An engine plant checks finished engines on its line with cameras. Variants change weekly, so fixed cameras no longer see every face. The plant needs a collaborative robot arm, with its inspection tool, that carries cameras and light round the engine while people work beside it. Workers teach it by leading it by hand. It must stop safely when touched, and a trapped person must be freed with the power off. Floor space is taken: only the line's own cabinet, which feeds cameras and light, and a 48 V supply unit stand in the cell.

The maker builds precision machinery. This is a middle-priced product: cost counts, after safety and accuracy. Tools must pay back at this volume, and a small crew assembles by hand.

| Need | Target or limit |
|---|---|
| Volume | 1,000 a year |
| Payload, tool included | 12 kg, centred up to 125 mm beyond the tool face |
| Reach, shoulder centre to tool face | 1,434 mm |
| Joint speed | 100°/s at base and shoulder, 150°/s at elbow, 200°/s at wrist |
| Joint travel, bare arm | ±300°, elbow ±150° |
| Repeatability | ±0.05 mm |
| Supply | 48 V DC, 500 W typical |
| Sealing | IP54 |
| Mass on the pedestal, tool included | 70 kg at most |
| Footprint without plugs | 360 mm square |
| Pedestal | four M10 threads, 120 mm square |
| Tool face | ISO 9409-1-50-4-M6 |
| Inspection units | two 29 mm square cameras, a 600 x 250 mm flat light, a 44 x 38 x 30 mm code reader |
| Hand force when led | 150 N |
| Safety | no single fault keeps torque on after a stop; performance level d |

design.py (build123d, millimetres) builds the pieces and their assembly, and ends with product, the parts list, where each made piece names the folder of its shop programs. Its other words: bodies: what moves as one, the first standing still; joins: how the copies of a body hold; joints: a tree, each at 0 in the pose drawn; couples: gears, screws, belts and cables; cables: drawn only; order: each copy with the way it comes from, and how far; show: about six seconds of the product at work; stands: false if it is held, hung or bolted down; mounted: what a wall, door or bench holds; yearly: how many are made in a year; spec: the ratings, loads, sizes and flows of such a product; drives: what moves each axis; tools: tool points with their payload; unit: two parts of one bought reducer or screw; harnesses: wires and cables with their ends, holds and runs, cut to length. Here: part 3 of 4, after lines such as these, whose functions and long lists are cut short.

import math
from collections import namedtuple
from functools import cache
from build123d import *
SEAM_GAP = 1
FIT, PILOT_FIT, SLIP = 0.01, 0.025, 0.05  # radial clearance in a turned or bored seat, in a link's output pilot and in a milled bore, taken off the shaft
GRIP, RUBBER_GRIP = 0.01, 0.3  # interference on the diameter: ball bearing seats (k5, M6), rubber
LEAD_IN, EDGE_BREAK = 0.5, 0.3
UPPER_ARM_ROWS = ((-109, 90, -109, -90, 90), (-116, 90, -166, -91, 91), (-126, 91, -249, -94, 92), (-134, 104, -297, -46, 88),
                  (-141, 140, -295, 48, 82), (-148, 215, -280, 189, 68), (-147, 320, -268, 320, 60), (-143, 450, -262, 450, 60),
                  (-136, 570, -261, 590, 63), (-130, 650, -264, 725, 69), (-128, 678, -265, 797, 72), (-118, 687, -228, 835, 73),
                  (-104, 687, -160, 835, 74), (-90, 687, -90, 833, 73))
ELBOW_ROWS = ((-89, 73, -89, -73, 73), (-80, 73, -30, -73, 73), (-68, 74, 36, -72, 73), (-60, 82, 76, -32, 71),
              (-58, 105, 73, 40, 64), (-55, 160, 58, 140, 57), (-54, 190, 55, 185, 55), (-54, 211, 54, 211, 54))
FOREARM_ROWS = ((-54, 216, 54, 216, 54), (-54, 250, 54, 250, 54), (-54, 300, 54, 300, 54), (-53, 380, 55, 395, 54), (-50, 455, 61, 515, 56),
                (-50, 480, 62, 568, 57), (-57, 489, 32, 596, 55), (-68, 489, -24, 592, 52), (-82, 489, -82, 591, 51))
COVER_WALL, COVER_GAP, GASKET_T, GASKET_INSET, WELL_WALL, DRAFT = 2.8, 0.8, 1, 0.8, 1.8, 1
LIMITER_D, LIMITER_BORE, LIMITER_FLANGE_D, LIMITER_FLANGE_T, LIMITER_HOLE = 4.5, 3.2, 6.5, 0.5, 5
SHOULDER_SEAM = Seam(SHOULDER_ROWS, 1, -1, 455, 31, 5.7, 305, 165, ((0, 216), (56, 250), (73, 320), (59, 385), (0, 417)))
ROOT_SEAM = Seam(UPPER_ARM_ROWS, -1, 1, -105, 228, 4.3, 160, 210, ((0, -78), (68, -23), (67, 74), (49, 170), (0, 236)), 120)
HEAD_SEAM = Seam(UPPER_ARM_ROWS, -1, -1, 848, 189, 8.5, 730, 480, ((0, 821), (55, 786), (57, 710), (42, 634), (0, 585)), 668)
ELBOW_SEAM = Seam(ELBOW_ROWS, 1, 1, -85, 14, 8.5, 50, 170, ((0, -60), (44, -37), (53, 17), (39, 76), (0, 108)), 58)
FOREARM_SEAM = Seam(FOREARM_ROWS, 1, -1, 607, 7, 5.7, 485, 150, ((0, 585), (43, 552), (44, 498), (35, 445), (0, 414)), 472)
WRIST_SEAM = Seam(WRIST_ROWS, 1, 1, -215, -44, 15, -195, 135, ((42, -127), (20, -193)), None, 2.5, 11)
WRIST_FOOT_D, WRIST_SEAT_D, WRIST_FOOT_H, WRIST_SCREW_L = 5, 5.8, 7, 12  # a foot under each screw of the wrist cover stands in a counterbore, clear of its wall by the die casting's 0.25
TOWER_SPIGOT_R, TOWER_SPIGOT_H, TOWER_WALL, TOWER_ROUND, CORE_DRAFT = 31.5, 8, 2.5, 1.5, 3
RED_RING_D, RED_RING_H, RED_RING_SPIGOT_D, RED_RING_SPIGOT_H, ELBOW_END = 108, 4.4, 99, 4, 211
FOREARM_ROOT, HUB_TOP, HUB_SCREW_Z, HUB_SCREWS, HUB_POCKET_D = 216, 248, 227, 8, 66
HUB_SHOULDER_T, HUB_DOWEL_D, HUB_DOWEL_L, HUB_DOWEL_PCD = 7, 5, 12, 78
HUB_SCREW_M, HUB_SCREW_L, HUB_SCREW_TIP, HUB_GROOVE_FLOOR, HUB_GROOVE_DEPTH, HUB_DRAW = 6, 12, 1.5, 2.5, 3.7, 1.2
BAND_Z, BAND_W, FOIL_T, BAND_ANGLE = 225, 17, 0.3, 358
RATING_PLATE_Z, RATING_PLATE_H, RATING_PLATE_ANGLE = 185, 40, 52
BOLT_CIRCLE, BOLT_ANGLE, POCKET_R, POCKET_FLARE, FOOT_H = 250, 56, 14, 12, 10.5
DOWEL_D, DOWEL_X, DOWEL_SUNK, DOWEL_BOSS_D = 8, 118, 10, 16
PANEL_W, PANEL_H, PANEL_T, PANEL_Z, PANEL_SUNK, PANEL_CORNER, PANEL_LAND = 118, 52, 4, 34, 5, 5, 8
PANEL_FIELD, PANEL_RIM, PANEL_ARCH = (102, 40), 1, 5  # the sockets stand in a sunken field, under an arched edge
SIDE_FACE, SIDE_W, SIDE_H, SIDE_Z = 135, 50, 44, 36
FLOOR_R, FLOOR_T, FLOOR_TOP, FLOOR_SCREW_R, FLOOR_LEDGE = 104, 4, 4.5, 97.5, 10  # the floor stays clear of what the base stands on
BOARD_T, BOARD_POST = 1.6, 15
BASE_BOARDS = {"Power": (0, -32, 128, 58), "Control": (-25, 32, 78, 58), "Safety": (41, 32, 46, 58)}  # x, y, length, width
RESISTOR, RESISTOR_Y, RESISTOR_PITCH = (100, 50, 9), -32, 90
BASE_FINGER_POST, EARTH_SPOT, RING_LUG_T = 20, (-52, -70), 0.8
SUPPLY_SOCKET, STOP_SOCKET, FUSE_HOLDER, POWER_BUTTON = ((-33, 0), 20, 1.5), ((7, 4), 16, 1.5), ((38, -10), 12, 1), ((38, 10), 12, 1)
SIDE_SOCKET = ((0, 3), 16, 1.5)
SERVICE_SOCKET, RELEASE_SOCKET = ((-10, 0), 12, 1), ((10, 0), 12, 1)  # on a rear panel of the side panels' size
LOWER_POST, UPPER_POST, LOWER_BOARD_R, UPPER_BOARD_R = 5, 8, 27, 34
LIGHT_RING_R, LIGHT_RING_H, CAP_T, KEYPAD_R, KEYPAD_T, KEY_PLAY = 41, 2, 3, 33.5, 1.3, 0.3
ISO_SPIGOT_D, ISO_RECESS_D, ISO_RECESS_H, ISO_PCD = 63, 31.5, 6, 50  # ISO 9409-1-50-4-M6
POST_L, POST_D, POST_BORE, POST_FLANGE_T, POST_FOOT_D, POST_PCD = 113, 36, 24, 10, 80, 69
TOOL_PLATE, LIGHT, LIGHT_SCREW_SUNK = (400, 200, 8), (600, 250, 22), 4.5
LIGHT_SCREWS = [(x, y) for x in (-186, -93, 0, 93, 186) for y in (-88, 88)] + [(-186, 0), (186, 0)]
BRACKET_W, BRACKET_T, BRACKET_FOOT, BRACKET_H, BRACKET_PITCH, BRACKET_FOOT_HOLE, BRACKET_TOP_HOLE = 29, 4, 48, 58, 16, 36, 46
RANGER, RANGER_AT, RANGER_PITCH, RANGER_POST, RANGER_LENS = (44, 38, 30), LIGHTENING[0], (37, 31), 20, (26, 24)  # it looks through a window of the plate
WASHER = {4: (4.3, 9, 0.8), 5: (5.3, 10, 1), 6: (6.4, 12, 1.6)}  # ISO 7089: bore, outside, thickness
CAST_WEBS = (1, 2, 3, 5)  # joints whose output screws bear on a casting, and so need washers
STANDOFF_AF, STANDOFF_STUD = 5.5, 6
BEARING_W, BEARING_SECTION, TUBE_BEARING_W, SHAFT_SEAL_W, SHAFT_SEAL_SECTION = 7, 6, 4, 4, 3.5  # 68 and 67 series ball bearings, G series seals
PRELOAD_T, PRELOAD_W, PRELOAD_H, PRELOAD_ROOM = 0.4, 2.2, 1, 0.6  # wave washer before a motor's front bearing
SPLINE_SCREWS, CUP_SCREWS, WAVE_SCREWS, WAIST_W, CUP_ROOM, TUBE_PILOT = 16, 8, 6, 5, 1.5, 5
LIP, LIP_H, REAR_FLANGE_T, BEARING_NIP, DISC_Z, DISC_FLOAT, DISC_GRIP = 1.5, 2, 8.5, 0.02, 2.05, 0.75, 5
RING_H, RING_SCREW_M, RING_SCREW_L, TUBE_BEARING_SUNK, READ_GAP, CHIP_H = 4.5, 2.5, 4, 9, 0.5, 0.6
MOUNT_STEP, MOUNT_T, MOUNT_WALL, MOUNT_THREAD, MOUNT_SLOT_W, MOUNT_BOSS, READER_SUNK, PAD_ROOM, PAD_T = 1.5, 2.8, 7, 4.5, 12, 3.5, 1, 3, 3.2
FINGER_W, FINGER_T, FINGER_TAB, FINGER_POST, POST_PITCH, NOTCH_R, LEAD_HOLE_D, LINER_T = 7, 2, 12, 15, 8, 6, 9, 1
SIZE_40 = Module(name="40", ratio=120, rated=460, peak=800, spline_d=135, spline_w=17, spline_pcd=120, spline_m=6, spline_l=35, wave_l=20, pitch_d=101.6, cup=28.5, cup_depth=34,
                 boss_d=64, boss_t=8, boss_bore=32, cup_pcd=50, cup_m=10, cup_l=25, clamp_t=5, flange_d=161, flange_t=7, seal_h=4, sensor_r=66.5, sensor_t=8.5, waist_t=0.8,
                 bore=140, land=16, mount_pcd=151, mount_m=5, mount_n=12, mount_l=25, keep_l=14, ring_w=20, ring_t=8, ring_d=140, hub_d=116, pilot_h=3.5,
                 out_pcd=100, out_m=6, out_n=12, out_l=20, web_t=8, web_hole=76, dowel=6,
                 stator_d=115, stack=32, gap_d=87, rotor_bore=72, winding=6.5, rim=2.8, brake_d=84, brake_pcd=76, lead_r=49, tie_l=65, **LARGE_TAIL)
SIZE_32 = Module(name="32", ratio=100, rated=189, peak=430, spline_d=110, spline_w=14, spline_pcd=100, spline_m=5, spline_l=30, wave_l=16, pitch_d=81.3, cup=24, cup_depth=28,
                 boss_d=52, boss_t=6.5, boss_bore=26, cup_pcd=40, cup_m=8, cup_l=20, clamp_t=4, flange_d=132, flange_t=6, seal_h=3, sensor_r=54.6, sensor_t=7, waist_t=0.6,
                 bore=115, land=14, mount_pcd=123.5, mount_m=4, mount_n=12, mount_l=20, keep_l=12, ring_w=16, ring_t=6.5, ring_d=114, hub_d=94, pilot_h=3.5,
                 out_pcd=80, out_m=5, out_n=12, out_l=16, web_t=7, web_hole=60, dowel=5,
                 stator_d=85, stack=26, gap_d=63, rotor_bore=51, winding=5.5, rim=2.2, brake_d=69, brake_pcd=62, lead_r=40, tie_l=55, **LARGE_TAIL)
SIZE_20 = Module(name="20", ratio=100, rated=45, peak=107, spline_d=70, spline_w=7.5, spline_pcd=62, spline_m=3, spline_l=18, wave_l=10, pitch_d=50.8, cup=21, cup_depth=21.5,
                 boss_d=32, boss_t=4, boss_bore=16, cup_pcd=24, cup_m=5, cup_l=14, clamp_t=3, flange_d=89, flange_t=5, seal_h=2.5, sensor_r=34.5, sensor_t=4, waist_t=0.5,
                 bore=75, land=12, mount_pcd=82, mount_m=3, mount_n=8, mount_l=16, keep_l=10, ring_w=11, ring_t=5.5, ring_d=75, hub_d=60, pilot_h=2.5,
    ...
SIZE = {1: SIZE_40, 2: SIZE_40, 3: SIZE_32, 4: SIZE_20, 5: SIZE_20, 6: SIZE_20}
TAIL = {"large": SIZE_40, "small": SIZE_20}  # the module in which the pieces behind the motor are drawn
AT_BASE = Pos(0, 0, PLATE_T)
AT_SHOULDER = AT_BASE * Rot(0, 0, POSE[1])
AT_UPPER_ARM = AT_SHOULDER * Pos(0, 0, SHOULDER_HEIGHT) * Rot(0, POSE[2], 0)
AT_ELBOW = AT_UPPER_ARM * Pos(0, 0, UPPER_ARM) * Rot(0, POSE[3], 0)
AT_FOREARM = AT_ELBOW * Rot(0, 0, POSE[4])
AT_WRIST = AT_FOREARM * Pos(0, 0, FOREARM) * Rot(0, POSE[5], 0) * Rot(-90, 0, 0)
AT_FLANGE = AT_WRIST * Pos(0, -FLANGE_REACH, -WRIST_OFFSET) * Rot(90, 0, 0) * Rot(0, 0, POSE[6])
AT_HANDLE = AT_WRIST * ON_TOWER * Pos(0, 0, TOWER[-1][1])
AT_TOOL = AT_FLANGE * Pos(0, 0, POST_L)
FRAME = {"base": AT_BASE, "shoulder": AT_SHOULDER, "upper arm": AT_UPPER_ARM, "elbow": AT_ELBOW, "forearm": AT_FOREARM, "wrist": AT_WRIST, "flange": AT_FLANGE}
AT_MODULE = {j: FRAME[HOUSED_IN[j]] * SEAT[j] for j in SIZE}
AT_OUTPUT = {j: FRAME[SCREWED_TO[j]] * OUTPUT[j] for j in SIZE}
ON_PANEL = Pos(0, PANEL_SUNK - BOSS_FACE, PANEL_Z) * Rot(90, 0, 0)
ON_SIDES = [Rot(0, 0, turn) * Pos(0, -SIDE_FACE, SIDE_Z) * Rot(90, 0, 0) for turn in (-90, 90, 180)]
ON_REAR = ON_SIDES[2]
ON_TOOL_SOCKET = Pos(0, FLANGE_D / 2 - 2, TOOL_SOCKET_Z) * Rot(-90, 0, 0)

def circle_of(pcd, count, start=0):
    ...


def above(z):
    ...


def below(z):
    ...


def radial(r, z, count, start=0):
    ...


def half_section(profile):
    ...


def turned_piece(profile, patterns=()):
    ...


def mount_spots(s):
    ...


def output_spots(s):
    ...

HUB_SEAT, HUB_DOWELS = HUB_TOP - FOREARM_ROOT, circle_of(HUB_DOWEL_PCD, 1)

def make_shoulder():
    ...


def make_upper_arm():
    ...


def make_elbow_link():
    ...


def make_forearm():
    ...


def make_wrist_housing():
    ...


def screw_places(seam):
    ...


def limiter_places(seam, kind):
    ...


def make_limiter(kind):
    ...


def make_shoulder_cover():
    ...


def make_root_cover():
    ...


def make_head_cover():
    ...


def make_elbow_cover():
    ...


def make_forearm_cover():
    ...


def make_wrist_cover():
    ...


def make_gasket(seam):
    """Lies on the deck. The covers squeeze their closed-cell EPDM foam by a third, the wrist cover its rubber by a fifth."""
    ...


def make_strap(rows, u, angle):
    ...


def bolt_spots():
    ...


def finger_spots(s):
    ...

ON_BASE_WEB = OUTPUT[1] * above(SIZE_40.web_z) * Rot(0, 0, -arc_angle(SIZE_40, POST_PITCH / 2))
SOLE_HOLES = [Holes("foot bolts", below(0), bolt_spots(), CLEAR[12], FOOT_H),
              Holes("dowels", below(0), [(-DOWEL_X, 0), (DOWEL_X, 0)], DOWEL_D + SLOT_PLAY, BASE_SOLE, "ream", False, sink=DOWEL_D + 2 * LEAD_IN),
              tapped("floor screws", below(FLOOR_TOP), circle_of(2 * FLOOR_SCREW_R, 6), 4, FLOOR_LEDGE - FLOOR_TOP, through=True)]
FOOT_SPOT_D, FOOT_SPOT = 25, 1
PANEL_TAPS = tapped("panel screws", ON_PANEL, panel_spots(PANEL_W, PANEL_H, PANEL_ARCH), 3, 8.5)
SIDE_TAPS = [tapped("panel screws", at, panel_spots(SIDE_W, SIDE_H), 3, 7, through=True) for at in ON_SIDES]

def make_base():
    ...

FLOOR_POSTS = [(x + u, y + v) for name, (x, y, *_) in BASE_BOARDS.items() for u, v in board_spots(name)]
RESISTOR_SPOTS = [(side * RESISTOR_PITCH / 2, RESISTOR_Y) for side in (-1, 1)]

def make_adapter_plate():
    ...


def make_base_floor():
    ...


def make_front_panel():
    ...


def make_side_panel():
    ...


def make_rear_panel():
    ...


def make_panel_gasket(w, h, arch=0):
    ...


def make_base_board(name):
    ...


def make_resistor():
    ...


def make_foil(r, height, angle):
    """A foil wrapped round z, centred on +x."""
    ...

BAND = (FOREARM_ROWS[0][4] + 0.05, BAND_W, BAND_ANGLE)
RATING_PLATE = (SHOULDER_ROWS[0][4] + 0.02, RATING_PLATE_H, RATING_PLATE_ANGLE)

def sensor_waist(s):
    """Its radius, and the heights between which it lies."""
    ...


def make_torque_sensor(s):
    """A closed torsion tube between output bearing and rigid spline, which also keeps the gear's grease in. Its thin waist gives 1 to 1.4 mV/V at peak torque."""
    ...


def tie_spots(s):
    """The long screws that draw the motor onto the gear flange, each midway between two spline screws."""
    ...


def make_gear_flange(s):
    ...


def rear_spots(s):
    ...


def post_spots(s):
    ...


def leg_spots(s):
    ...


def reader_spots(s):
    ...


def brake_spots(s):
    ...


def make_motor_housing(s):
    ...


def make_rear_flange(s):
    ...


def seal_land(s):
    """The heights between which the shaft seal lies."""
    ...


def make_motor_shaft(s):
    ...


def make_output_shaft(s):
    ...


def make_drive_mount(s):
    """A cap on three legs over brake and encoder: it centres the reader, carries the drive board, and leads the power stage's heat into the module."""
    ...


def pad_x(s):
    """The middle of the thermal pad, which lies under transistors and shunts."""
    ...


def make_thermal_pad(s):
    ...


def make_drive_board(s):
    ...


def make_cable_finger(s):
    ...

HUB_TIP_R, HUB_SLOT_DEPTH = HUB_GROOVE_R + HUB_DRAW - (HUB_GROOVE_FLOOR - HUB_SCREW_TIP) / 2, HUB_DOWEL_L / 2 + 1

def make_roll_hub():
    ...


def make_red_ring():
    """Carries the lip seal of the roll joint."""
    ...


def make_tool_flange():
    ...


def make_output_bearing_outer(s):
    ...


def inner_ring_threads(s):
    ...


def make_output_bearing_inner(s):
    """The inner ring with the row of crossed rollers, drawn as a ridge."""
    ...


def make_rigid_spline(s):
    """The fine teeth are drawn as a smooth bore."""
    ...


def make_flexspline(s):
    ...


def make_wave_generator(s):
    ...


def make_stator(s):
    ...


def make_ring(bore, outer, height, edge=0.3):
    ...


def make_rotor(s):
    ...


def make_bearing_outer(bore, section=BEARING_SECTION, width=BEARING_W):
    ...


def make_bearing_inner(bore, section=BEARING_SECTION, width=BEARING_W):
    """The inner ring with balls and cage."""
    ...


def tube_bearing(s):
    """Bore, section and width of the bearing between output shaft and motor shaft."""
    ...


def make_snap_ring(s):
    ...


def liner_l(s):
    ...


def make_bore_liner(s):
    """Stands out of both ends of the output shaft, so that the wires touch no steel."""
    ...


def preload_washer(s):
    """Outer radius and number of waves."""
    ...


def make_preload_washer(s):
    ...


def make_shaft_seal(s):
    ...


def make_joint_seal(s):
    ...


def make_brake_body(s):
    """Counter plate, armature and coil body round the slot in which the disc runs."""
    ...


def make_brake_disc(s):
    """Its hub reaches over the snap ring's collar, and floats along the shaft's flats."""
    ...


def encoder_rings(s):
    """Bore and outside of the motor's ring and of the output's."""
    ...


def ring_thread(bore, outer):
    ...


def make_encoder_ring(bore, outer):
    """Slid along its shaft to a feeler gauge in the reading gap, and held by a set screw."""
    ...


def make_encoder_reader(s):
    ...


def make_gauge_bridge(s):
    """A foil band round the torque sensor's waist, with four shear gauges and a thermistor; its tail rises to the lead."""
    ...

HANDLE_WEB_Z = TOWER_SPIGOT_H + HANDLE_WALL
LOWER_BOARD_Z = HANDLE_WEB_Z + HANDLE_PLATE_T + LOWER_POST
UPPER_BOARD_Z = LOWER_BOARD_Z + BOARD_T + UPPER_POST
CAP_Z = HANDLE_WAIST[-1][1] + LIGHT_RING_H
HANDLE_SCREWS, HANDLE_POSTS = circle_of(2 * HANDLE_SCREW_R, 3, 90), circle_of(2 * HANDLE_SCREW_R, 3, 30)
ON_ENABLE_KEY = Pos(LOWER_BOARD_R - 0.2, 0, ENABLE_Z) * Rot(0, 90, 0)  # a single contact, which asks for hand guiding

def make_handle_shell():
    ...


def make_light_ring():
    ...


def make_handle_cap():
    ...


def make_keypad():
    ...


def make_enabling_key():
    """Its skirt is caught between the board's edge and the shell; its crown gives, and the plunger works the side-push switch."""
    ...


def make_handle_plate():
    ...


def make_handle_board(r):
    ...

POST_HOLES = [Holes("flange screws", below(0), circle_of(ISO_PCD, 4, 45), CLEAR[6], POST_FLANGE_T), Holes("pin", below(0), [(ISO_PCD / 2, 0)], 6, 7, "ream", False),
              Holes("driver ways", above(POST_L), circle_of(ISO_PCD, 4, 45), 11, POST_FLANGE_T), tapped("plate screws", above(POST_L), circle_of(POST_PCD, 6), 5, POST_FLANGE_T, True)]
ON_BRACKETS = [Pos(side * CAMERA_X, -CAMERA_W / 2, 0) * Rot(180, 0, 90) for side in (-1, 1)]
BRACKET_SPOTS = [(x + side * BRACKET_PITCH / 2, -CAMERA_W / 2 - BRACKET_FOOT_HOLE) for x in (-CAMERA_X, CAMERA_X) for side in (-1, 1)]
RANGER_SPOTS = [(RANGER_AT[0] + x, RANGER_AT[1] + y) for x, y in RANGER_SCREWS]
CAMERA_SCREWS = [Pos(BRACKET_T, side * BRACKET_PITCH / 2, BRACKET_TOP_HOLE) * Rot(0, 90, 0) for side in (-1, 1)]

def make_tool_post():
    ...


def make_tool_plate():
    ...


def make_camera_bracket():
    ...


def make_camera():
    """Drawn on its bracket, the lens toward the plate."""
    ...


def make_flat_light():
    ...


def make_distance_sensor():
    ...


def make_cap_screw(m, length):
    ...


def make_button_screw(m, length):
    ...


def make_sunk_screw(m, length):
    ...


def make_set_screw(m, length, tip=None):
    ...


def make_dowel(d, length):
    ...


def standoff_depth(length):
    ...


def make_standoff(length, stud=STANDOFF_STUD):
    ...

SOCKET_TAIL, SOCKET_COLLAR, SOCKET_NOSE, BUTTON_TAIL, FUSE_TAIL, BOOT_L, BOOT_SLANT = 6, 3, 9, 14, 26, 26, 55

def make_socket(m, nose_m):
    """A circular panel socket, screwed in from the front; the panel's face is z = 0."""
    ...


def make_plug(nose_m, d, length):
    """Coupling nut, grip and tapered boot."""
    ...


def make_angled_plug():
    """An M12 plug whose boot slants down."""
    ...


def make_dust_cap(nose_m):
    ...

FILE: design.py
def make_fuse_holder():
    """The main fuse comes out with the slotted cap."""
    with BuildPart() as holder:
        revolve(half_section([(0, -FUSE_TAIL), (5.3, -FUSE_TAIL, LEAD_IN), (5.3, -SOCKET_TAIL), (6, -SOCKET_TAIL), (6, 0), (9, 0), (9, 3), (8, 3), (8, 4), (9, 4), (9, 14, 1.5), (0, 14)]), Axis.Z)
        with Locations(above(14)):
            Box(10, 1.2, 3, mode=Mode.SUBTRACT)
    return holder.part


def make_power_button():
    return turned_piece([(0, -BUTTON_TAIL), (6, -BUTTON_TAIL), (6, 0), (8, 0), (7, 1.5), (5, 1.5), (5, 1), (0, 1)])


# ================================================================ where the copies go
def at_spots(face, spots):
    return [face * Pos(x, y) for x, y in spots]


def under(z, spots):
    """Screws that go in from below."""
    return [Pos(x, y) * below(z) for x, y in spots]

@cache
def module_layout(s):
    """Each kind of piece in a module: what it moves with, which modules share it, and its places."""
    own, tail, every, home = s.name, s.tail, "", [Location()]
    rings = ((s.brake_seat, s.encoder_z), (s.tube_d, s.tube_end - RING_H))
    motor_screw, output_screw = (radial(d / 2 - FIT + RING_SCREW_L, z + RING_H / 2, 1) for d, z in rings)
    return {
        "Motor housing": ("case", own, home),
        "Stator": ("case", own, home),
        "Shaft seal": ("case", tail, [below(seal_land(s)[1])]),
        "Front bearing outer": ("case", tail, [above(s.front_z)]),
        "Front bearing inner": ("rotor", tail, [above(s.front_z)]),
        "Motor shaft": ("rotor", own, home),
        "Rotor": ("rotor", own, [above(s.stack_z)]),
        "Tube bearing outer": ("rotor", tail, [above(s.shaft_end - TUBE_BEARING_SUNK)]),
        "Tube bearing inner": ("output", tail, [above(s.shaft_end - TUBE_BEARING_SUNK)]),
        "Rear flange": ("case", own, home),
        "Rear bearing outer": ("case", tail, [above(s.brake_z - BEARING_W)]),
        "Rear bearing inner": ("rotor", tail, [above(s.brake_z - BEARING_W)]),
        "Snap ring": ("rotor", tail, [above(s.brake_z)]),
        "Preload washer": ("case", tail, [above(s.front_z - (PRELOAD_H + PRELOAD_ROOM) / 2)]),
        "Lead grommet": ("case", every, [Pos(s.lead_r, 0, s.rear_z + LIP_H)]),
        "Rear flange screw": ("case", every, at_spots(above(s.mount_z), rear_spots(s))),
        "Wave generator": ("rotor", own, home),
        "Wave generator screw": ("rotor", own, under(s.cup + 0.3, circle_of(s.wave_pcd, WAVE_SCREWS))),
        "Gear flange": ("case", own, home),
        "Motor screw": ("case", own, at_spots(above(s.mount_z), tie_spots(s))),
        "Rigid spline": ("case", own, home),
        "Torque sensor": ("case", own, home),
        "Gauge bridge": ("case", own, home),
        "Spline screw": ("case", own, under(s.cup - s.sensor_t, circle_of(s.spline_pcd, SPLINE_SCREWS))),
        "Output bearing outer": ("case", own, home),
        "Output bearing inner": ("output", own, home),
        "Flexspline": ("output", own, home),
        "Output shaft": ("output", own, home),
        "Bore liner": ("output", own, [above(s.tube_z - 0.5)]),
        "Cup screw": ("output", own, at_spots(above(s.clamp_z), circle_of(s.cup_pcd, CUP_SCREWS))),
        "Output dowel": ("output", own, [Pos(s.out_pcd / 2, 0, s.out_z - s.dowel)]),
        "Keeper screw": ("case", own, under(-s.ring_t, circle_of(s.mount_pcd, 2))),
        "Brake body": ("case", own, [above(s.brake_z)]),
        "Brake disc": ("rotor", own, [above(s.brake_z + DISC_Z)]),
        "Brake screw": ("case", tail, at_spots(above(s.brake_z + s.brake_h), brake_spots(s))),
        "Motor encoder ring": ("rotor", tail, [above(s.encoder_z)]),
        "Motor ring screw": ("rotor", every, motor_screw),
        "Output encoder ring": ("output", tail, [above(s.tube_end - RING_H)]),
        "Output ring screw": ("output", every, output_screw),
        "Drive mount": ("case", tail, [above(s.mount_z - TAIL[tail].mount_z)]),
        "Mount screw": ("case", tail, at_spots(above(s.ledge_z), leg_spots(s))),
        "Encoder reader": ("case", tail, [above(s.reader_z)]),
        "Reader screw": ("case", every, under(s.reader_z, reader_spots(s))),
        "Thermal pad": ("case", tail, [Pos(pad_x(s), 0, s.plate_z)]),
        "Drive board": ("case", tail, [above(s.board_z)]),
        "Finger post": ("case", every, at_spots(above(s.top_z), finger_spots(s))),
        "Cable finger": ("case", tail, [Pos(-s.finger_r, 0, s.top_z + FINGER_POST + FINGER_T) * Rot(0, 180, 0)]),
        "Drive screw": ("case", every, at_spots(above(s.top_z + FINGER_POST + FINGER_T), finger_spots(s)) + at_spots(above(s.top_z), post_spots(s)[1:])),
        "Module screw": ("case", own, under(-s.ring_t, mount_spots(s))),
        "Joint seal": ("seal", own, home),
        "Output screw": ("output", own, under(s.web_z, output_spots(s))),
    }


def sharing(kind, s):
    """The joints whose modules have the same piece of this kind as a module of size s."""
    return [j for j in SIZE if module_layout(SIZE[j])[kind][1] == module_layout(s)[kind][1]]


def fitted(kind, s, piece):
    copies = []
    for j in sharing(kind, s):
        moves_with, _, places = module_layout(SIZE[j])[kind]
        frame = AT_MODULE[j] if moves_with in ("case", "rotor") else AT_OUTPUT[j]
        if moves_with == "seal" and j == 4:  # this one sits in the red ring
            frame = AT_ELBOW * above(ELBOW_END + 0.3)
        copies += [frame * place * piece for place in places]
    return copies


def placed(frame, places, piece):
    return [frame * place * piece for place in places]


def output_washers(s):
    washer = make_ring(*WASHER[s.out_m], 0)
    return [copy for j in CAST_WEBS if SIZE[j] is s for copy in placed(AT_OUTPUT[j], at_spots(above(s.web_z), output_spots(s)), washer)]


def on_panel(panel, socket, z=0):
    return AT_BASE * panel * Pos(*socket[0], COVER_GAP + PANEL_T + z)


PLUG_Z, SUPPLY_PLUG_L, M12_PLUG_L = SOCKET_COLLAR + 1, 62, 36
STRAPS = {"Root strap": ("upper arm", UPPER_ARM_ROWS, 5.05, 90), "Waist strap": ("upper arm", UPPER_ARM_ROWS, 5.93, 101),  # link, place along its guide rows, angle of the loop
          "Elbow strap": ("elbow", ELBOW_ROWS, 5.7, 163), "Forearm strap": ("forearm", FOREARM_ROWS, 3.45, 116)}
COVERED = {"Shoulder": ("shoulder", SHOULDER_SEAM), "Root": ("upper arm", ROOT_SEAM), "Head": ("upper arm", HEAD_SEAM), "Elbow": ("elbow", ELBOW_SEAM), "Forearm": ("forearm", FOREARM_SEAM)}

if __name__ == "__main__":
    assembly = Compound(children=[
        make_adapter_plate(),  # Adapter plate-1
        AT_BASE * make_base(),  # Base-1
        *placed(AT_BASE, at_spots(above(-DOWEL_SUNK), SOLE_HOLES[1].spots), make_dowel(DOWEL_D, 16)),  # Foot dowel
        *placed(AT_BASE, at_spots(above(FOOT_H - FOOT_SPOT), bolt_spots()), make_ring(13, 24, 2.5, 0)),  # Foot washer
        *placed(AT_BASE, at_spots(above(FOOT_H - FOOT_SPOT + 2.5), bolt_spots()), make_cap_screw(12, 25)),  # Foot bolt
        AT_BASE * above(FLOOR_TOP - FLOOR_T) * make_base_floor(),  # Base floor-1
        *placed(AT_BASE, under(FLOOR_TOP - FLOOR_T + 0.2, SOLE_HOLES[2].spots), make_sunk_screw(4, 8)),  # Floor screw
        AT_BASE * Pos(0, RESISTOR_Y, FLOOR_TOP) * make_resistor(),  # Braking resistor-1
        *placed(AT_BASE, at_spots(above(FLOOR_TOP + RESISTOR[2]), RESISTOR_SPOTS), make_button_screw(3, 12)),  # Resistor screw
        *placed(AT_BASE, at_spots(above(FLOOR_TOP), FLOOR_POSTS), make_standoff(BOARD_POST, FLOOR_T)),  # Board post
        AT_BASE * Pos(*BASE_BOARDS["Power"][:2], FLOOR_TOP + BOARD_POST) * make_base_board("Power"),  # Power board-1
        AT_BASE * Pos(*BASE_BOARDS["Control"][:2], FLOOR_TOP + BOARD_POST) * make_base_board("Control"),  # Control board-1
        AT_BASE * Pos(*BASE_BOARDS["Safety"][:2], FLOOR_TOP + BOARD_POST) * make_base_board("Safety"),  # Safety board-1
        *placed(AT_BASE, at_spots(above(FLOOR_TOP + BOARD_POST + BOARD_T), FLOOR_POSTS), make_button_screw(3, 6)),  # Board screw
        *placed(AT_BASE * ON_BASE_WEB, under(-BASE_FINGER_POST - FINGER_T, finger_spots(SIZE_40)), make_button_screw(3, 6)),  # Board screw
        *placed(AT_BASE * ON_BASE_WEB, under(0, finger_spots(SIZE_40)), make_standoff(BASE_FINGER_POST)),  # Trunk post
        AT_BASE * Pos(*EARTH_SPOT, FLOOR_TOP + RING_LUG_T) * make_cap_screw(3, 4),  # Earth screw-1
        AT_BASE * ON_PANEL * make_panel_gasket(PANEL_W, PANEL_H, PANEL_ARCH),  # Front gasket-1
        *placed(AT_BASE, ON_SIDES, make_panel_gasket(SIDE_W, SIDE_H)),  # Side gasket
        AT_BASE * ON_PANEL * above(COVER_GAP) * make_front_panel(),  # Front panel-1
        *placed(AT_BASE, [side * above(COVER_GAP) for side in ON_SIDES[:2]], make_side_panel()),  # Side panel
        AT_BASE * ON_REAR * above(COVER_GAP) * make_rear_panel(),  # Rear panel-1
        *placed(AT_BASE, at_spots(ON_PANEL * above(COVER_GAP + PANEL_T + PANEL_RIM), PANEL_TAPS.spots), make_button_screw(3, 12)),  # Panel screw
        *placed(AT_BASE, [p for taps in SIDE_TAPS for p in at_spots(taps.at * above(COVER_GAP + PANEL_T), taps.spots)], make_button_screw(3, 12)),  # Panel screw
        on_panel(ON_PANEL, SUPPLY_SOCKET) * make_socket(SUPPLY_SOCKET[1], 23),  # Supply socket-1
        on_panel(ON_PANEL, SUPPLY_SOCKET, PLUG_Z) * make_plug(23, 28, SUPPLY_PLUG_L),  # Supply plug-1
        on_panel(ON_PANEL, STOP_SOCKET) * make_socket(STOP_SOCKET[1], 12),  # Signal socket-1
        on_panel(ON_SIDES[0], SIDE_SOCKET) * make_socket(SIDE_SOCKET[1], 12),  # User socket-1
        on_panel(ON_SIDES[1], SIDE_SOCKET) * make_socket(SIDE_SOCKET[1], 12),  # Guard socket-1
        on_panel(ON_PANEL, STOP_SOCKET, PLUG_Z) * make_plug(12, 16, M12_PLUG_L),  # Signal plug-1
        on_panel(ON_SIDES[0], SIDE_SOCKET, PLUG_Z) * make_angled_plug(),  # Angled plug-1
        on_panel(ON_SIDES[1], SIDE_SOCKET, PLUG_Z) * make_angled_plug(),  # Guard plug-1
        on_panel(ON_REAR, SERVICE_SOCKET) * make_socket(SERVICE_SOCKET[1], 12),  # Service socket-1
        on_panel(ON_REAR, RELEASE_SOCKET) * make_socket(RELEASE_SOCKET[1], 12),  # Release socket-1
        *[on_panel(ON_REAR, socket, PLUG_Z) * make_dust_cap(12) for socket in (SERVICE_SOCKET, RELEASE_SOCKET)],  # Dust cap
        on_panel(ON_PANEL, FUSE_HOLDER) * make_fuse_holder(),  # Fuse holder-1
        on_panel(ON_PANEL, POWER_BUTTON) * make_power_button(),  # Power button-1
        AT_SHOULDER * make_shoulder(),  # Shoulder-1
        AT_SHOULDER * Pos(0, 0, RATING_PLATE_Z) * Rot(0, 0, -93) * make_foil(*RATING_PLATE),  # Rating plate-1
        AT_UPPER_ARM * make_upper_arm(),  # Upper arm-1
        AT_ELBOW * make_elbow_link(),  # Elbow link-1
        AT_ELBOW * above(ELBOW_END) * make_red_ring(),  # Red ring-1
        AT_OUTPUT[4] * make_roll_hub(),  # Roll hub-1
        AT_FOREARM * make_forearm(),  # Forearm-1
        *placed(AT_FOREARM, radial(HUB_TIP_R + HUB_SCREW_L, HUB_SCREW_Z, HUB_SCREWS), make_set_screw(HUB_SCREW_M, HUB_SCREW_L, HUB_SCREW_TIP)),  # Hub screw
        *placed(AT_FOREARM, at_spots(above(HUB_TOP - HUB_DOWEL_L / 2), HUB_DOWELS), make_dowel(HUB_DOWEL_D, HUB_DOWEL_L)),  # Hub dowel
        AT_FOREARM * Pos(0, 0, BAND_Z - BAND_W / 2) * Rot(0, 0, 20) * make_foil(*BAND),  # Screw band-1
        AT_WRIST * make_wrist_housing(),  # Wrist housing-1
        AT_SHOULDER * make_gasket(SHOULDER_SEAM),  # Shoulder gasket-1
        AT_UPPER_ARM * make_gasket(ROOT_SEAM),  # Root gasket-1
        AT_UPPER_ARM * make_gasket(HEAD_SEAM),  # Head gasket-1
        AT_ELBOW * make_gasket(ELBOW_SEAM),  # Elbow gasket-1
        AT_FOREARM * make_gasket(FOREARM_SEAM),  # Forearm gasket-1
        AT_WRIST * make_gasket(WRIST_SEAM),  # Wrist gasket-1
        AT_SHOULDER * make_shoulder_cover(),  # Shoulder cover-1
        AT_UPPER_ARM * make_root_cover(),  # Root cover-1
        AT_UPPER_ARM * make_head_cover(),  # Head cover-1
        AT_ELBOW * make_elbow_cover(),  # Elbow cover-1
        AT_FOREARM * make_forearm_cover(),  # Forearm cover-1
        *[FRAME[link] * place * make_limiter("short") for link, seam in COVERED.values() for place in limiter_places(seam, "short")],  # Cover sleeve short
        *[FRAME[link] * place * make_limiter("long") for link, seam in COVERED.values() for place in limiter_places(seam, "long")],  # Cover sleeve long
        *[FRAME[link] * place * above(LIMITER_FLANGE_T) * make_button_screw(3, 14) for link, seam in COVERED.values() for place in screw_places(seam)],  # Cover screw
        AT_UPPER_ARM * make_strap(*STRAPS["Root strap"][1:]),  # Root strap-1
        AT_UPPER_ARM * make_strap(*STRAPS["Waist strap"][1:]),  # Waist strap-1
        AT_ELBOW * make_strap(*STRAPS["Elbow strap"][1:]),  # Elbow strap-1
        AT_FOREARM * make_strap(*STRAPS["Forearm strap"][1:]),  # Forearm strap-1
        AT_WRIST * make_wrist_cover(),  # Wrist cover-1
        *placed(AT_WRIST, screw_places(WRIST_SEAM), make_button_screw(2.5, WRIST_SCREW_L)),  # Wrist cover screw
        AT_HANDLE * make_handle_shell(),  # Handle shell-1
        AT_HANDLE * above(HANDLE_WEB_Z) * make_handle_plate(),  # Handle plate-1
        *placed(AT_HANDLE, under(TOWER_SPIGOT_H - TOWER_WALL, HANDLE_SCREWS), make_cap_screw(3, 10)),  # Handle screw
        AT_HANDLE * ON_ENABLE_KEY * make_enabling_key(),  # Enabling key-1
        *placed(AT_HANDLE, at_spots(above(LOWER_BOARD_Z - LOWER_POST), HANDLE_POSTS), make_standoff(LOWER_POST)),  # Lower handle post
        AT_HANDLE * above(LOWER_BOARD_Z) * make_handle_board(LOWER_BOARD_R),  # Lower handle board-1
        *placed(AT_HANDLE, at_spots(above(UPPER_BOARD_Z - UPPER_POST), HANDLE_POSTS), make_standoff(UPPER_POST, 5)),  # Upper handle post
        AT_HANDLE * above(UPPER_BOARD_Z) * make_handle_board(UPPER_BOARD_R),  # Upper handle board-1
        *placed(AT_HANDLE, at_spots(above(UPPER_BOARD_Z + BOARD_T), HANDLE_POSTS), make_button_screw(3, 6)),  # Handle board screw
        AT_HANDLE * above(CAP_Z - LIGHT_RING_H) * make_light_ring(),  # Light ring-1
        AT_HANDLE * above(CAP_Z) * make_keypad(),  # Keypad-1
        AT_HANDLE * above(CAP_Z) * make_handle_cap(),  # Handle cap-1
        AT_FLANGE * make_tool_flange(),  # Tool flange-1
        AT_FLANGE * ON_TOOL_SOCKET * make_socket(10, 8),  # Tool socket-1
        AT_FLANGE * ON_TOOL_SOCKET * above(PLUG_Z) * make_dust_cap(8),  # Tool socket cap-1
        AT_FLANGE * Pos(ISO_PCD / 2, 0, -6) * make_dowel(6, 12),  # Tool pin-1
        AT_FLANGE * make_tool_post(),  # Tool post-1
        *placed(AT_FLANGE, at_spots(above(POST_FLANGE_T), POST_HOLES[0].spots), make_cap_screw(6, 20)),  # Tool screw
        AT_TOOL * make_tool_plate(),  # Tool plate-1
        *placed(AT_TOOL, at_spots(above(TOOL_PLATE[2] - 0.2), POST_HOLES[3].spots), make_sunk_screw(5, 16)),  # Tool plate screw
        AT_TOOL * above(TOOL_PLATE[2]) * make_flat_light(),  # Flat light-1
        *placed(AT_TOOL, under(LIGHT_SCREW_SUNK, LIGHT_SCREWS), make_cap_screw(5, 12)),  # Light screw
        *placed(AT_TOOL, ON_BRACKETS, make_camera_bracket()),  # Camera bracket
        *placed(AT_TOOL, under(-BRACKET_T, BRACKET_SPOTS), make_cap_screw(4, 10)),  # Bracket screw
        *placed(AT_TOOL, ON_BRACKETS, make_camera()),  # Camera
        *placed(AT_TOOL, [bracket * place for bracket in ON_BRACKETS for place in CAMERA_SCREWS], make_cap_screw(3, 8)),  # Camera screw
        *placed(AT_TOOL, under(0, RANGER_SPOTS), make_standoff(RANGER_POST)),  # Sensor post
        AT_TOOL * Pos(*RANGER_AT, -RANGER_POST - RANGER[2]) * make_distance_sensor(),  # Distance sensor-1
        *placed(AT_TOOL, under(-RANGER_POST - RANGER[2], RANGER_SPOTS), make_cap_screw(3, 35)),  # Distance sensor screw
        *fitted("Motor housing", SIZE_40, make_motor_housing(SIZE_40)),  # Motor housing 40
        *fitted("Motor housing", SIZE_32, make_motor_housing(SIZE_32)),  # Motor housing 32
        *fitted("Motor housing", SIZE_20, make_motor_housing(SIZE_20)),  # Motor housing 20
        *fitted("Stator", SIZE_40, make_stator(SIZE_40)),  # Stator 40
        *fitted("Stator", SIZE_32, make_stator(SIZE_32)),  # Stator 32
        *fitted("Stator", SIZE_20, make_stator(SIZE_20)),  # Stator 20
        *fitted("Shaft seal", SIZE_40, make_shaft_seal(SIZE_40)),  # Shaft seal large
        *fitted("Shaft seal", SIZE_20, make_shaft_seal(SIZE_20)),  # Shaft seal small
        *fitted("Front bearing outer", SIZE_40, make_bearing_outer(SIZE_40.nose_d)),  # Front bearing outer large
        *fitted("Front bearing outer", SIZE_20, make_bearing_outer(SIZE_20.nose_d)),  # Front bearing outer small
        *fitted("Front bearing inner", SIZE_40, make_bearing_inner(SIZE_40.nose_d)),  # Front bearing inner large
        *fitted("Front bearing inner", SIZE_20, make_bearing_inner(SIZE_20.nose_d)),  # Front bearing inner small
        *fitted("Motor shaft", SIZE_40, make_motor_shaft(SIZE_40)),  # Motor shaft 40
        *fitted("Motor shaft", SIZE_32, make_motor_shaft(SIZE_32)),  # Motor shaft 32
        *fitted("Motor shaft", SIZE_20, make_motor_shaft(SIZE_20)),  # Motor shaft 20
        *fitted("Rotor", SIZE_40, make_rotor(SIZE_40)),  # Rotor 40
        *fitted("Rotor", SIZE_32, make_rotor(SIZE_32)),  # Rotor 32
        *fitted("Rotor", SIZE_20, make_rotor(SIZE_20)),  # Rotor 20
        *fitted("Tube bearing outer", SIZE_40, make_bearing_outer(*tube_bearing(SIZE_40))),  # Tube bearing outer large
        *fitted("Tube bearing outer", SIZE_20, make_bearing_outer(*tube_bearing(SIZE_20))),  # Tube bearing outer small
        *fitted("Tube bearing inner", SIZE_40, make_bearing_inner(*tube_bearing(SIZE_40))),  # Tube bearing inner large
        *fitted("Tube bearing inner", SIZE_20, make_bearing_inner(*tube_bearing(SIZE_20))),  # Tube bearing inner small
        *fitted("Snap ring", SIZE_40, make_snap_ring(SIZE_40)),  # Snap ring large
        *fitted("Snap ring", SIZE_20, make_snap_ring(SIZE_20)),  # Snap ring small
        *fitted("Rear flange", SIZE_40, make_rear_flange(SIZE_40)),  # Rear flange 40
        *fitted("Rear flange", SIZE_32, make_rear_flange(SIZE_32)),  # Rear flange 32
        *fitted("Rear flange", SIZE_20, make_rear_flange(SIZE_20)),  # Rear flange 20
        *fitted("Rear bearing outer", SIZE_40, make_bearing_outer(SIZE_40.tail_d)),  # Rear bearing outer large
        *fitted("Rear bearing outer", SIZE_20, make_bearing_outer(SIZE_20.tail_d)),  # Rear bearing outer small
        *fitted("Rear bearing inner", SIZE_40, make_bearing_inner(SIZE_40.tail_d)),  # Rear bearing inner large
        *fitted("Rear bearing inner", SIZE_20, make_bearing_inner(SIZE_20.tail_d)),  # Rear bearing inner small
        *fitted("Preload washer", SIZE_40, make_preload_washer(SIZE_40)),  # Preload washer large
        *fitted("Preload washer", SIZE_20, make_preload_washer(SIZE_20)),  # Preload washer small
        *fitted("Lead grommet", SIZE_40, make_ring(LEAD_HOLE_D - 1.7, LEAD_HOLE_D + RUBBER_GRIP, REAR_FLANGE_T - LIP_H)),  # Lead grommet
        *fitted("Rear flange screw", SIZE_40, make_cap_screw(3, 10)),  # Rear flange screw
        *fitted("Wave generator", SIZE_40, make_wave_generator(SIZE_40)),  # Wave generator 40
        *fitted("Wave generator", SIZE_32, make_wave_generator(SIZE_32)),  # Wave generator 32
        *fitted("Wave generator", SIZE_20, make_wave_generator(SIZE_20)),  # Wave generator 20
        *fitted("Wave generator screw", SIZE_40, make_cap_screw(3, SIZE_40.wave_l)),  # Wave generator screw 40
        *fitted("Wave generator screw", SIZE_32, make_cap_screw(3, SIZE_32.wave_l)),  # Wave generator screw 32
        *fitted("Wave generator screw", SIZE_20, make_cap_screw(3, SIZE_20.wave_l)),  # Wave generator screw 20
        *fitted("Gear flange", SIZE_40, make_gear_flange(SIZE_40)),  # Gear flange 40
        *fitted("Gear flange", SIZE_32, make_gear_flange(SIZE_32)),  # Gear flange 32
        *fitted("Gear flange", SIZE_20, make_gear_flange(SIZE_20)),  # Gear flange 20
        *fitted("Motor screw", SIZE_40, make_cap_screw(3, SIZE_40.tie_l)),  # Motor screw 40
        *fitted("Motor screw", SIZE_32, make_cap_screw(3, SIZE_32.tie_l)),  # Motor screw 32
        *fitted("Motor screw", SIZE_20, make_cap_screw(3, SIZE_20.tie_l)),  # Motor screw 20
        *fitted("Rigid spline", SIZE_40, make_rigid_spline(SIZE_40)),  # Rigid spline 40
        *fitted("Rigid spline", SIZE_32, make_rigid_spline(SIZE_32)),  # Rigid spline 32
        *fitted("Rigid spline", SIZE_20, make_rigid_spline(SIZE_20)),  # Rigid spline 20
        *fitted("Torque sensor", SIZE_40, make_torque_sensor(SIZE_40)),  # Torque sensor 40
        *fitted("Torque sensor", SIZE_32, make_torque_sensor(SIZE_32)),  # Torque sensor 32
        *fitted("Torque sensor", SIZE_20, make_torque_sensor(SIZE_20)),  # Torque sensor 20
        *fitted("Gauge bridge", SIZE_40, make_gauge_bridge(SIZE_40)),  # Gauge bridge 40
        *fitted("Gauge bridge", SIZE_32, make_gauge_bridge(SIZE_32)),  # Gauge bridge 32
        *fitted("Gauge bridge", SIZE_20, make_gauge_bridge(SIZE_20)),  # Gauge bridge 20

        *fitted("Spline screw", SIZE_40, make_cap_screw(SIZE_40.spline_m, SIZE_40.spline_l)),  # Spline screw 40
        *fitted("Spline screw", SIZE_32, make_cap_screw(SIZE_32.spline_m, SIZE_32.spline_l)),  # Spline screw 32
        *fitted("Spline screw", SIZE_20, make_cap_screw(SIZE_20.spline_m, SIZE_20.spline_l)),  # Spline screw 20
        *fitted("Output bearing outer", SIZE_40, make_output_bearing_outer(SIZE_40)),  # Output bearing outer 40
        *fitted("Output bearing outer", SIZE_32, make_output_bearing_outer(SIZE_32)),  # Output bearing outer 32
        *fitted("Output bearing outer", SIZE_20, make_output_bearing_outer(SIZE_20)),  # Output bearing outer 20
        *fitted("Output bearing inner", SIZE_40, make_output_bearing_inner(SIZE_40)),  # Output bearing inner 40
        *fitted("Output bearing inner", SIZE_32, make_output_bearing_inner(SIZE_32)),  # Output bearing inner 32
        *fitted("Output bearing inner", SIZE_20, make_output_bearing_inner(SIZE_20)),  # Output bearing inner 20
        *fitted("Flexspline", SIZE_40, make_flexspline(SIZE_40)),  # Flexspline 40
        *fitted("Flexspline", SIZE_32, make_flexspline(SIZE_32)),  # Flexspline 32
        *fitted("Flexspline", SIZE_20, make_flexspline(SIZE_20)),  # Flexspline 20
        *fitted("Output shaft", SIZE_40, make_output_shaft(SIZE_40)),  # Output shaft 40
        *fitted("Output shaft", SIZE_32, make_output_shaft(SIZE_32)),  # Output shaft 32
        *fitted("Output shaft", SIZE_20, make_output_shaft(SIZE_20)),  # Output shaft 20
        *fitted("Bore liner", SIZE_40, make_bore_liner(SIZE_40)),  # Bore liner 40
        *fitted("Bore liner", SIZE_32, make_bore_liner(SIZE_32)),  # Bore liner 32
        *fitted("Bore liner", SIZE_20, make_bore_liner(SIZE_20)),  # Bore liner 20
        *fitted("Cup screw", SIZE_40, make_cap_screw(SIZE_40.cup_m, SIZE_40.cup_l)),  # Cup screw 40
        *fitted("Cup screw", SIZE_32, make_cap_screw(SIZE_32.cup_m, SIZE_32.cup_l)),  # Cup screw 32
        *fitted("Cup screw", SIZE_20, make_cap_screw(SIZE_20.cup_m, SIZE_20.cup_l)),  # Cup screw 20
        *fitted("Output dowel", SIZE_40, make_dowel(SIZE_40.dowel, 2 * SIZE_40.dowel + 2)),  # Output dowel 40
        *fitted("Output dowel", SIZE_32, make_dowel(SIZE_32.dowel, 2 * SIZE_32.dowel + 2)),  # Output dowel 32
        *fitted("Output dowel", SIZE_20, make_dowel(SIZE_20.dowel, 2 * SIZE_20.dowel + 2)),  # Output dowel 20
        *fitted("Keeper screw", SIZE_40, make_cap_screw(SIZE_40.mount_m, SIZE_40.keep_l)),  # Keeper screw 40
        *fitted("Keeper screw", SIZE_32, make_cap_screw(SIZE_32.mount_m, SIZE_32.keep_l)),  # Keeper screw 32
        *fitted("Keeper screw", SIZE_20, make_cap_screw(SIZE_20.mount_m, SIZE_20.keep_l)),  # Keeper screw 20
        *fitted("Brake body", SIZE_40, make_brake_body(SIZE_40)),  # Brake body 40
        *fitted("Brake body", SIZE_32, make_brake_body(SIZE_32)),  # Brake body 32
        *fitted("Brake body", SIZE_20, make_brake_body(SIZE_20)),  # Brake body 20
        *fitted("Brake disc", SIZE_40, make_brake_disc(SIZE_40)),  # Brake disc 40
        *fitted("Brake disc", SIZE_32, make_brake_disc(SIZE_32)),  # Brake disc 32
        *fitted("Brake disc", SIZE_20, make_brake_disc(SIZE_20)),  # Brake disc 20
        *fitted("Brake screw", SIZE_40, make_cap_screw(3, SIZE_40.brake_l)),  # Brake screw large
        *fitted("Brake screw", SIZE_20, make_cap_screw(3, SIZE_20.brake_l)),  # Brake screw small
        *fitted("Motor encoder ring", SIZE_40, make_encoder_ring(*encoder_rings(SIZE_40)["Motor"])),  # Motor encoder ring large
        *fitted("Motor encoder ring", SIZE_20, make_encoder_ring(*encoder_rings(SIZE_20)["Motor"])),  # Motor encoder ring small
        *fitted("Output encoder ring", SIZE_40, make_encoder_ring(*encoder_rings(SIZE_40)["Output"])),  # Output encoder ring large
        *fitted("Output encoder ring", SIZE_20, make_encoder_ring(*encoder_rings(SIZE_20)["Output"])),  # Output encoder ring small
        *fitted("Motor ring screw", SIZE_40, make_set_screw(RING_SCREW_M, RING_SCREW_L)),  # Motor ring screw
        *fitted("Output ring screw", SIZE_40, make_set_screw(RING_SCREW_M, RING_SCREW_L)),  # Output ring screw
        *fitted("Drive mount", SIZE_40, make_drive_mount(SIZE_40)),  # Drive mount large
        *fitted("Drive mount", SIZE_20, make_drive_mount(SIZE_20)),  # Drive mount small
        *fitted("Mount screw", SIZE_40, make_cap_screw(3, SIZE_40.leg_l)),  # Mount screw large
        *fitted("Mount screw", SIZE_20, make_cap_screw(3, SIZE_20.leg_l)),  # Mount screw small
        *fitted("Thermal pad", SIZE_40, make_thermal_pad(SIZE_40)),  # Thermal pad large
        *fitted("Thermal pad", SIZE_20, make_thermal_pad(SIZE_20)),  # Thermal pad small
        *fitted("Encoder reader", SIZE_40, make_encoder_reader(SIZE_40)),  # Encoder reader large
        *fitted("Encoder reader", SIZE_20, make_encoder_reader(SIZE_20)),  # Encoder reader small
        *fitted("Reader screw", SIZE_40, make_button_screw(2.5, 4)),  # Reader screw
        *fitted("Drive board", SIZE_40, make_drive_board(SIZE_40)),  # Drive board large
        *fitted("Drive board", SIZE_20, make_drive_board(SIZE_20)),  # Drive board small
        *fitted("Finger post", SIZE_40, make_standoff(FINGER_POST)),  # Finger post
        *fitted("Cable finger", SIZE_40, make_cable_finger(SIZE_40)),  # Cable finger large
        *fitted("Cable finger", SIZE_20, make_cable_finger(SIZE_20)),  # Cable finger small
        *fitted("Drive screw", SIZE_40, make_button_screw(3, 6)),  # Drive screw
        *fitted("Module screw", SIZE_40, make_cap_screw(SIZE_40.mount_m, SIZE_40.mount_l)),  # Module screw 40
        *fitted("Module screw", SIZE_32, make_cap_screw(SIZE_32.mount_m, SIZE_32.mount_l)),  # Module screw 32
        *fitted("Module screw", SIZE_20, make_cap_screw(SIZE_20.mount_m, SIZE_20.mount_l)),  # Module screw 20
        *fitted("Joint seal", SIZE_40, make_joint_seal(SIZE_40)),  # Joint seal 40
        *fitted("Joint seal", SIZE_32, make_joint_seal(SIZE_32)),  # Joint seal 32
        *fitted("Joint seal", SIZE_20, make_joint_seal(SIZE_20)),  # Joint seal 20
        *fitted("Output screw", SIZE_40, make_cap_screw(SIZE_40.out_m, SIZE_40.out_l)),  # Output screw 40
        *fitted("Output screw", SIZE_32, make_cap_screw(SIZE_32.out_m, SIZE_32.out_l)),  # Output screw 32
        *fitted("Output screw", SIZE_20, make_cap_screw(SIZE_20.out_m, SIZE_20.out_l)),  # Output screw 20
        *output_washers(SIZE_40),  # Output washer 40
        *output_washers(SIZE_32),  # Output washer 32
        *output_washers(SIZE_20),  # Output washer 20
        AT_BASE * ON_BASE_WEB * Pos(-SIZE_40.finger_r, 0, -BASE_FINGER_POST) * Rot(0, 180, 0) * make_cable_finger(SIZE_40),  # Cable finger large-4
    ])


# ================================================================ product
def point(frame, x=0, y=0, z=0):
    return [round(v, 3) for v in (frame * Pos(x, y, z)).position]


def way(frame, x=0, y=0, z=1):
    return [round(v, 6) for v in ((frame * Pos(x, y, z)).position - frame.position).normalized()]


def copies(piece, count, first=0):
    return [f"{piece}-{first + k + 1}" for k in range(count)]


def of_joint(j, *kinds):
    """The copies of these kinds in joint j's module."""
    names = []
    for kind in kinds:
        _, label, places = module_layout(SIZE[j])[kind]
        names += copies(f"{kind} {label}".strip(), len(places), sharing(kind, SIZE[j]).index(j) * len(places))
    return names


def washers_of(j):
    """The copies under the output screws of joint j."""
    alike = [k for k in CAST_WEBS if SIZE[k] is SIZE[j]]
    return copies(f"Output washer {SIZE[j].name}", SIZE[j].out_n, alike.index(j) * SIZE[j].out_n) if j in alike else []


def made(name, material, finish, **more):
    return {name: {"folder": name.lower().replace(" ", "_"), "material": material, "finish": finish, **more}}


def unit(bought, material, finish, grams, threads=()):
    return {"bought": bought, "material": material, "finish": finish, "grams": grams, **({"threads": list(threads)} if threads else {})}


def thread(male, d, pitch, z0, z1, at=Location()):
    return {"male": male, "d": d, "pitch": pitch, "from": point(at, z=z0), "to": point(at, z=z1)}


def threads_of(patterns):
    return [thread(False, h.d, h.pitch, 0, -h.depth, at) for h in patterns for at in at_spots(h.at, h.spots)]


def standard(norm, m, length):
    return {"bought": f"{norm} M{m}x{length}"}


def standoff(length, stud=STANDOFF_STUD):
    return unit(f"brass spacer pillar M3, {length:g} long, with a stud of {stud}", "brass", "nickel", round(0.2 * length + 0.2, 1),
                [thread(True, 3, 0.5, 0, -stud), thread(False, 3, 0.5, length, length - standoff_depth(length))])


def socket_unit(bought, m, pitch, nose_m, grams):
    return unit(bought, "brass", "nickel", grams, [thread(True, m, pitch, 0, -SOCKET_TAIL), thread(True, nose_m, 1, SOCKET_COLLAR, SOCKET_COLLAR + SOCKET_NOSE)])


def plug_unit(bought, nose_m, finish, grams):
    return unit(bought, "brass and polyamide", finish, grams, [thread(False, nose_m, 1, 0, SOCKET_NOSE - 1)])


# Gear sets, ball bearings and snap rings have catalogue sizes. Motors, brakes, encoders, crossed roller bearings and slim seals are ordered to these sizes
# The gear's highest mean torque, motor and brake torque in N m, rms amps in a phase and rpm; grams of rigid spline, cup, wave generator, stator, rotor, bearing rings and brake.
# The windings give 40, 38 and 37 V between lines at these speeds, so that rated torque holds up to them on 48 V.
RATINGS = {"40": (586, 5.5, 5, 28, 2400), "32": (281, 2.7, 2.5, 18, 3000), "20": (64, 0.65, 0.8, 6, 4000)}
GRAMS = {"40": (740, 290, 670, 1110, 470, 1000, 1290, 560), "32": (410, 155, 325, 505, 240, 560, 700, 350), "20": (110, 43, 80, 155, 70, 200, 230, 100)}


def module_pieces(s):
    n, tail = s.name, s.tail
    gear_nm, motor_nm, brake_nm, amps, rpm = RATINGS[n]
    spline_g, cup_g, wave_g, stator_g, rotor_g, outer_g, inner_g, brake_g = GRAMS[n]
    gear = f"strain wave reducer, high-torque cup component set {n}, {s.ratio} to 1, {gear_nm} N m mean, hollow wave generator"
    motor = f"frameless torque motor {s.stator_d} x {s.stack}, bore {s.rotor_bore}, {motor_nm} N m, 48 V, {amps} A rms, {rpm} rpm"
    bearing = f"crossed roller bearing with bolt flange {s.boss_bore} x {s.flange_d - 1} x {-s.out_z}, sealed"
    brake = f"hollow spring-applied brake {brake_nm} N m, 48 V, {s.brake_d} x {s.brake_h}"
    encoder = f"dual absolute magnetic encoder {s.encoder_d}, two rings and a reader with two separate channels, 17 and 20 bit, battery-free turn counter"
    balls = {f"{end} bearing {ring} {tail}": unit(f"thin section ball bearing {d} x {d + 2 * BEARING_SECTION} x {BEARING_W}, radial", "bearing steel", "ground steel", round(0.42 * d))
             for end, d in (("Front", s.nose_d), ("Rear", s.tail_d)) for ring in ("outer", "inner")}
    return {
        **made(f"Motor housing {n}", "aluminium 6061-T6", "aluminium"),
        **made(f"Gear flange {n}", "aluminium 6061-T6", "aluminium"),
        **made(f"Rear flange {n}", "aluminium 6061-T6", "aluminium"),
        **made(f"Torque sensor {n}", "aluminium 7075-T6", "aluminium"),
        **made(f"Motor shaft {n}", "alloy steel 42CrMo4", "bright steel"),
        **made(f"Output shaft {n}", "steel C45", "bright steel"),
        **made(f"Drive mount {tail}", "aluminium 6061-T6", "aluminium"),
        **made(f"Drive board {tail}", "FR4", "green"),
        **made(f"Cable finger {tail}", "stainless steel 304", "stainless steel"),
        **balls,
        f"Rigid spline {n}": unit(gear, "ductile iron", "grey steel", spline_g),
        f"Flexspline {n}": unit(gear, "alloy steel", "bright steel", cup_g),
        f"Wave generator {n}": unit(gear, "bearing steel", "bright steel", wave_g),
        f"Stator {n}": unit(motor, "laminated silicon steel, potted copper", "copper", stator_g),
        f"Rotor {n}": unit(motor, "steel ring with neodymium magnets", "nickel", rotor_g),
        f"Output bearing outer {n}": unit(bearing, "bearing steel", "ground steel", outer_g),
        f"Output bearing inner {n}": unit(bearing, "bearing steel", "ground steel", inner_g, threads_of(inner_ring_threads(s))),
        f"Brake body {n}": unit(brake, "mild steel S235", "zinc steel", brake_g),
        f"Brake disc {n}": unit(brake, "steel hub with linings", "blackened steel", round(brake_g / 12)),
        f"Encoder reader {tail}": unit(encoder, "FR4", "green", 9),
        **{f"{ring} encoder ring {tail}": unit(encoder, "magnetised ring on steel", "blackened steel", round(0.026 * (outer ** 2 - bore ** 2)), threads_of([ring_thread(bore, outer)]))
           for ring, (bore, outer) in encoder_rings(s).items()},
        f"Gauge bridge {n}": unit(f"strain gauge full bridge, 1000 ohm, four shear gauges and a thermistor on a foil band for {2 * sensor_waist(s)[0]:g} mm", "polyimide foil", "#c98a2b plastic", 1)
        | {"flexible": True},
        f"Shaft seal {tail}": unit(f"rotary shaft seal {s.nose_d} x {s.nose_d + 2 * SHAFT_SEAL_SECTION:g} x {SHAFT_SEAL_W}, NBR", "rubber NBR", "black rubber", 4),
        f"Joint seal {n}": unit(f"slim rotary shaft seal {s.flange_d} x {s.flange_d + 2 * s.seal_h:g} x {s.flange_t - SEAM_GAP}, NBR", "rubber NBR", "black rubber", round(s.flange_d / 12)),
        **{f"Tube bearing {ring} {tail}": unit(f"thin section ball bearing {s.tube_d} x {s.tube_bearing_d} x {TUBE_BEARING_W}, radial, sealed", "bearing steel", "ground steel", round(0.13 * s.tube_d))
           for ring in ("outer", "inner")},
        f"Snap ring {tail}": unit(f"shaft circlip without lugs SW {s.tail_d} x {s.snap_t}, groove {s.snap_d}", "spring steel", "blackened steel", round(s.tail_d ** 2 / 500, 1)) | {"flexible": True},
        f"Bore liner {n}": unit(f"polyamide tube {s.tube_bore} x {s.tube_bore - 2 * LINER_T}, {liner_l(s)} long", "PA6", "white plastic", round(s.tube_bore * liner_l(s) / 300)),
        f"Thermal pad {tail}": unit(f"soft thermal gap pad {s.pad[0]} x {s.pad[1]} x {PAD_T}, 6 W/m K", "silicone", "grey plastic", round(s.pad[0] * s.pad[1] / 100)),
        f"Preload washer {tail}": {**unit(f"wave spring washer for a bearing of {s.nose_d + 2 * BEARING_SECTION}, {preload_washer(s)[1]} waves, {PRELOAD_T} thick", "spring steel", "blackened steel", 1),
                                   "flexible": True},
        f"Mount screw {tail}": standard("ISO4762", 3, s.leg_l),
        f"Output dowel {n}": {"bought": f"ISO2338 {s.dowel}x{2 * s.dowel + 2}"},
        f"Wave generator screw {n}": standard("ISO4762", 3, s.wave_l),
        f"Spline screw {n}": standard("ISO4762", s.spline_m, s.spline_l),
        f"Motor screw {n}": standard("ISO4762", 3, s.tie_l),
        f"Cup screw {n}": standard("ISO4762", s.cup_m, s.cup_l),
        f"Keeper screw {n}": standard("ISO4762", s.mount_m, s.keep_l),
        f"Module screw {n}": standard("ISO4762", s.mount_m, s.mount_l),
        f"Output screw {n}": standard("ISO4762", s.out_m, s.out_l),
        f"Output washer {n}": {"bought": f"ISO7089 M{s.out_m}"},
        f"Brake screw {tail}": standard("ISO4762", 3, s.brake_l),
    }


SILVER = "#b9bcc2 paint"
CASTING = {"base": "Base-1", "shoulder": "Shoulder-1", "upper arm": "Upper arm-1", "elbow": "Elbow link-1", "forearm": "Forearm-1", "wrist": "Wrist housing-1", "flange": "Tool flange-1"}
PIECES = {
    **made("Adapter plate", "mild steel S235", "#d9d7cc paint"),
    # The foundry heat-treats the castings to T6
    **{name: entry for piece in ("Base", "Shoulder", "Upper arm", "Elbow link", "Forearm", "Wrist housing") for name, entry in made(piece, "aluminium A356", SILVER).items()},
    **{name: entry for cover in COVERED for name, entry in made(f"{cover} cover", "PC-ABS", SILVER).items()},
    **made("Wrist cover", "aluminium A380", SILVER),  # it carries the handle by which the arm is led
    **{name: entry for cover in COVERED for name, entry in made(f"{cover} gasket", "foam", "black rubber").items()},  # closed-cell EPDM
    **{name: entry for cover in ("Wrist", "Front", "Side") for name, entry in made(f"{cover} gasket", "rubber EPDM", "black rubber").items()},
    **made("Base floor", "aluminium 5052-H32", "aluminium"),
    **made("Front panel", "aluminium 5052-H32", "#8f918e anodised"),
    **made("Side panel", "aluminium 5052-H32", "aluminium"),
    **made("Rear panel", "aluminium 5052-H32", "aluminium"),
    **made("Power board", "FR4", "green"),
    **made("Control board", "FR4", "green"),
    **made("Safety board", "FR4", "green"),
    **made("Rating plate", "aluminium 1050-H14", "aluminium"),
    **made("Screw band", "stainless steel 304", "stainless steel", flexible=True),
    **made("Red ring", "aluminium 6061-T6", "#c8242b anodised"),
    **made("Roll hub", "aluminium 6061-T6", "aluminium"),
    **made("Handle shell", "PC-ABS", "#35363b plastic"),
    **made("Handle cap", "PC-ABS", "#7d7f8a plastic"),
    **made("Light ring", "PC", "#dfe3ea plastic"),
    **made("Keypad", "silicone", "#666a76 plastic"),
    **made("Enabling key", "silicone", "black rubber"),
    **made("Handle plate", "aluminium 5052-H32", "aluminium"),
    **made("Lower handle board", "FR4", "green"),
    **made("Upper handle board", "FR4", "green"),
    **made("Tool flange", "aluminium 6061-T6", "aluminium"),
    **made("Tool post", "aluminium 6061-T6", "aluminium"),
    **made("Tool plate", "aluminium 6061-T6", "aluminium"),
    **made("Camera bracket", "aluminium 5052-H32", "aluminium"),
    **module_pieces(SIZE_40), **module_pieces(SIZE_32), **module_pieces(SIZE_20),
    "Finger post": standoff(FINGER_POST), "Board post": standoff(BOARD_POST, FLOOR_T), "Trunk post": standoff(BASE_FINGER_POST), "Sensor post": standoff(RANGER_POST),
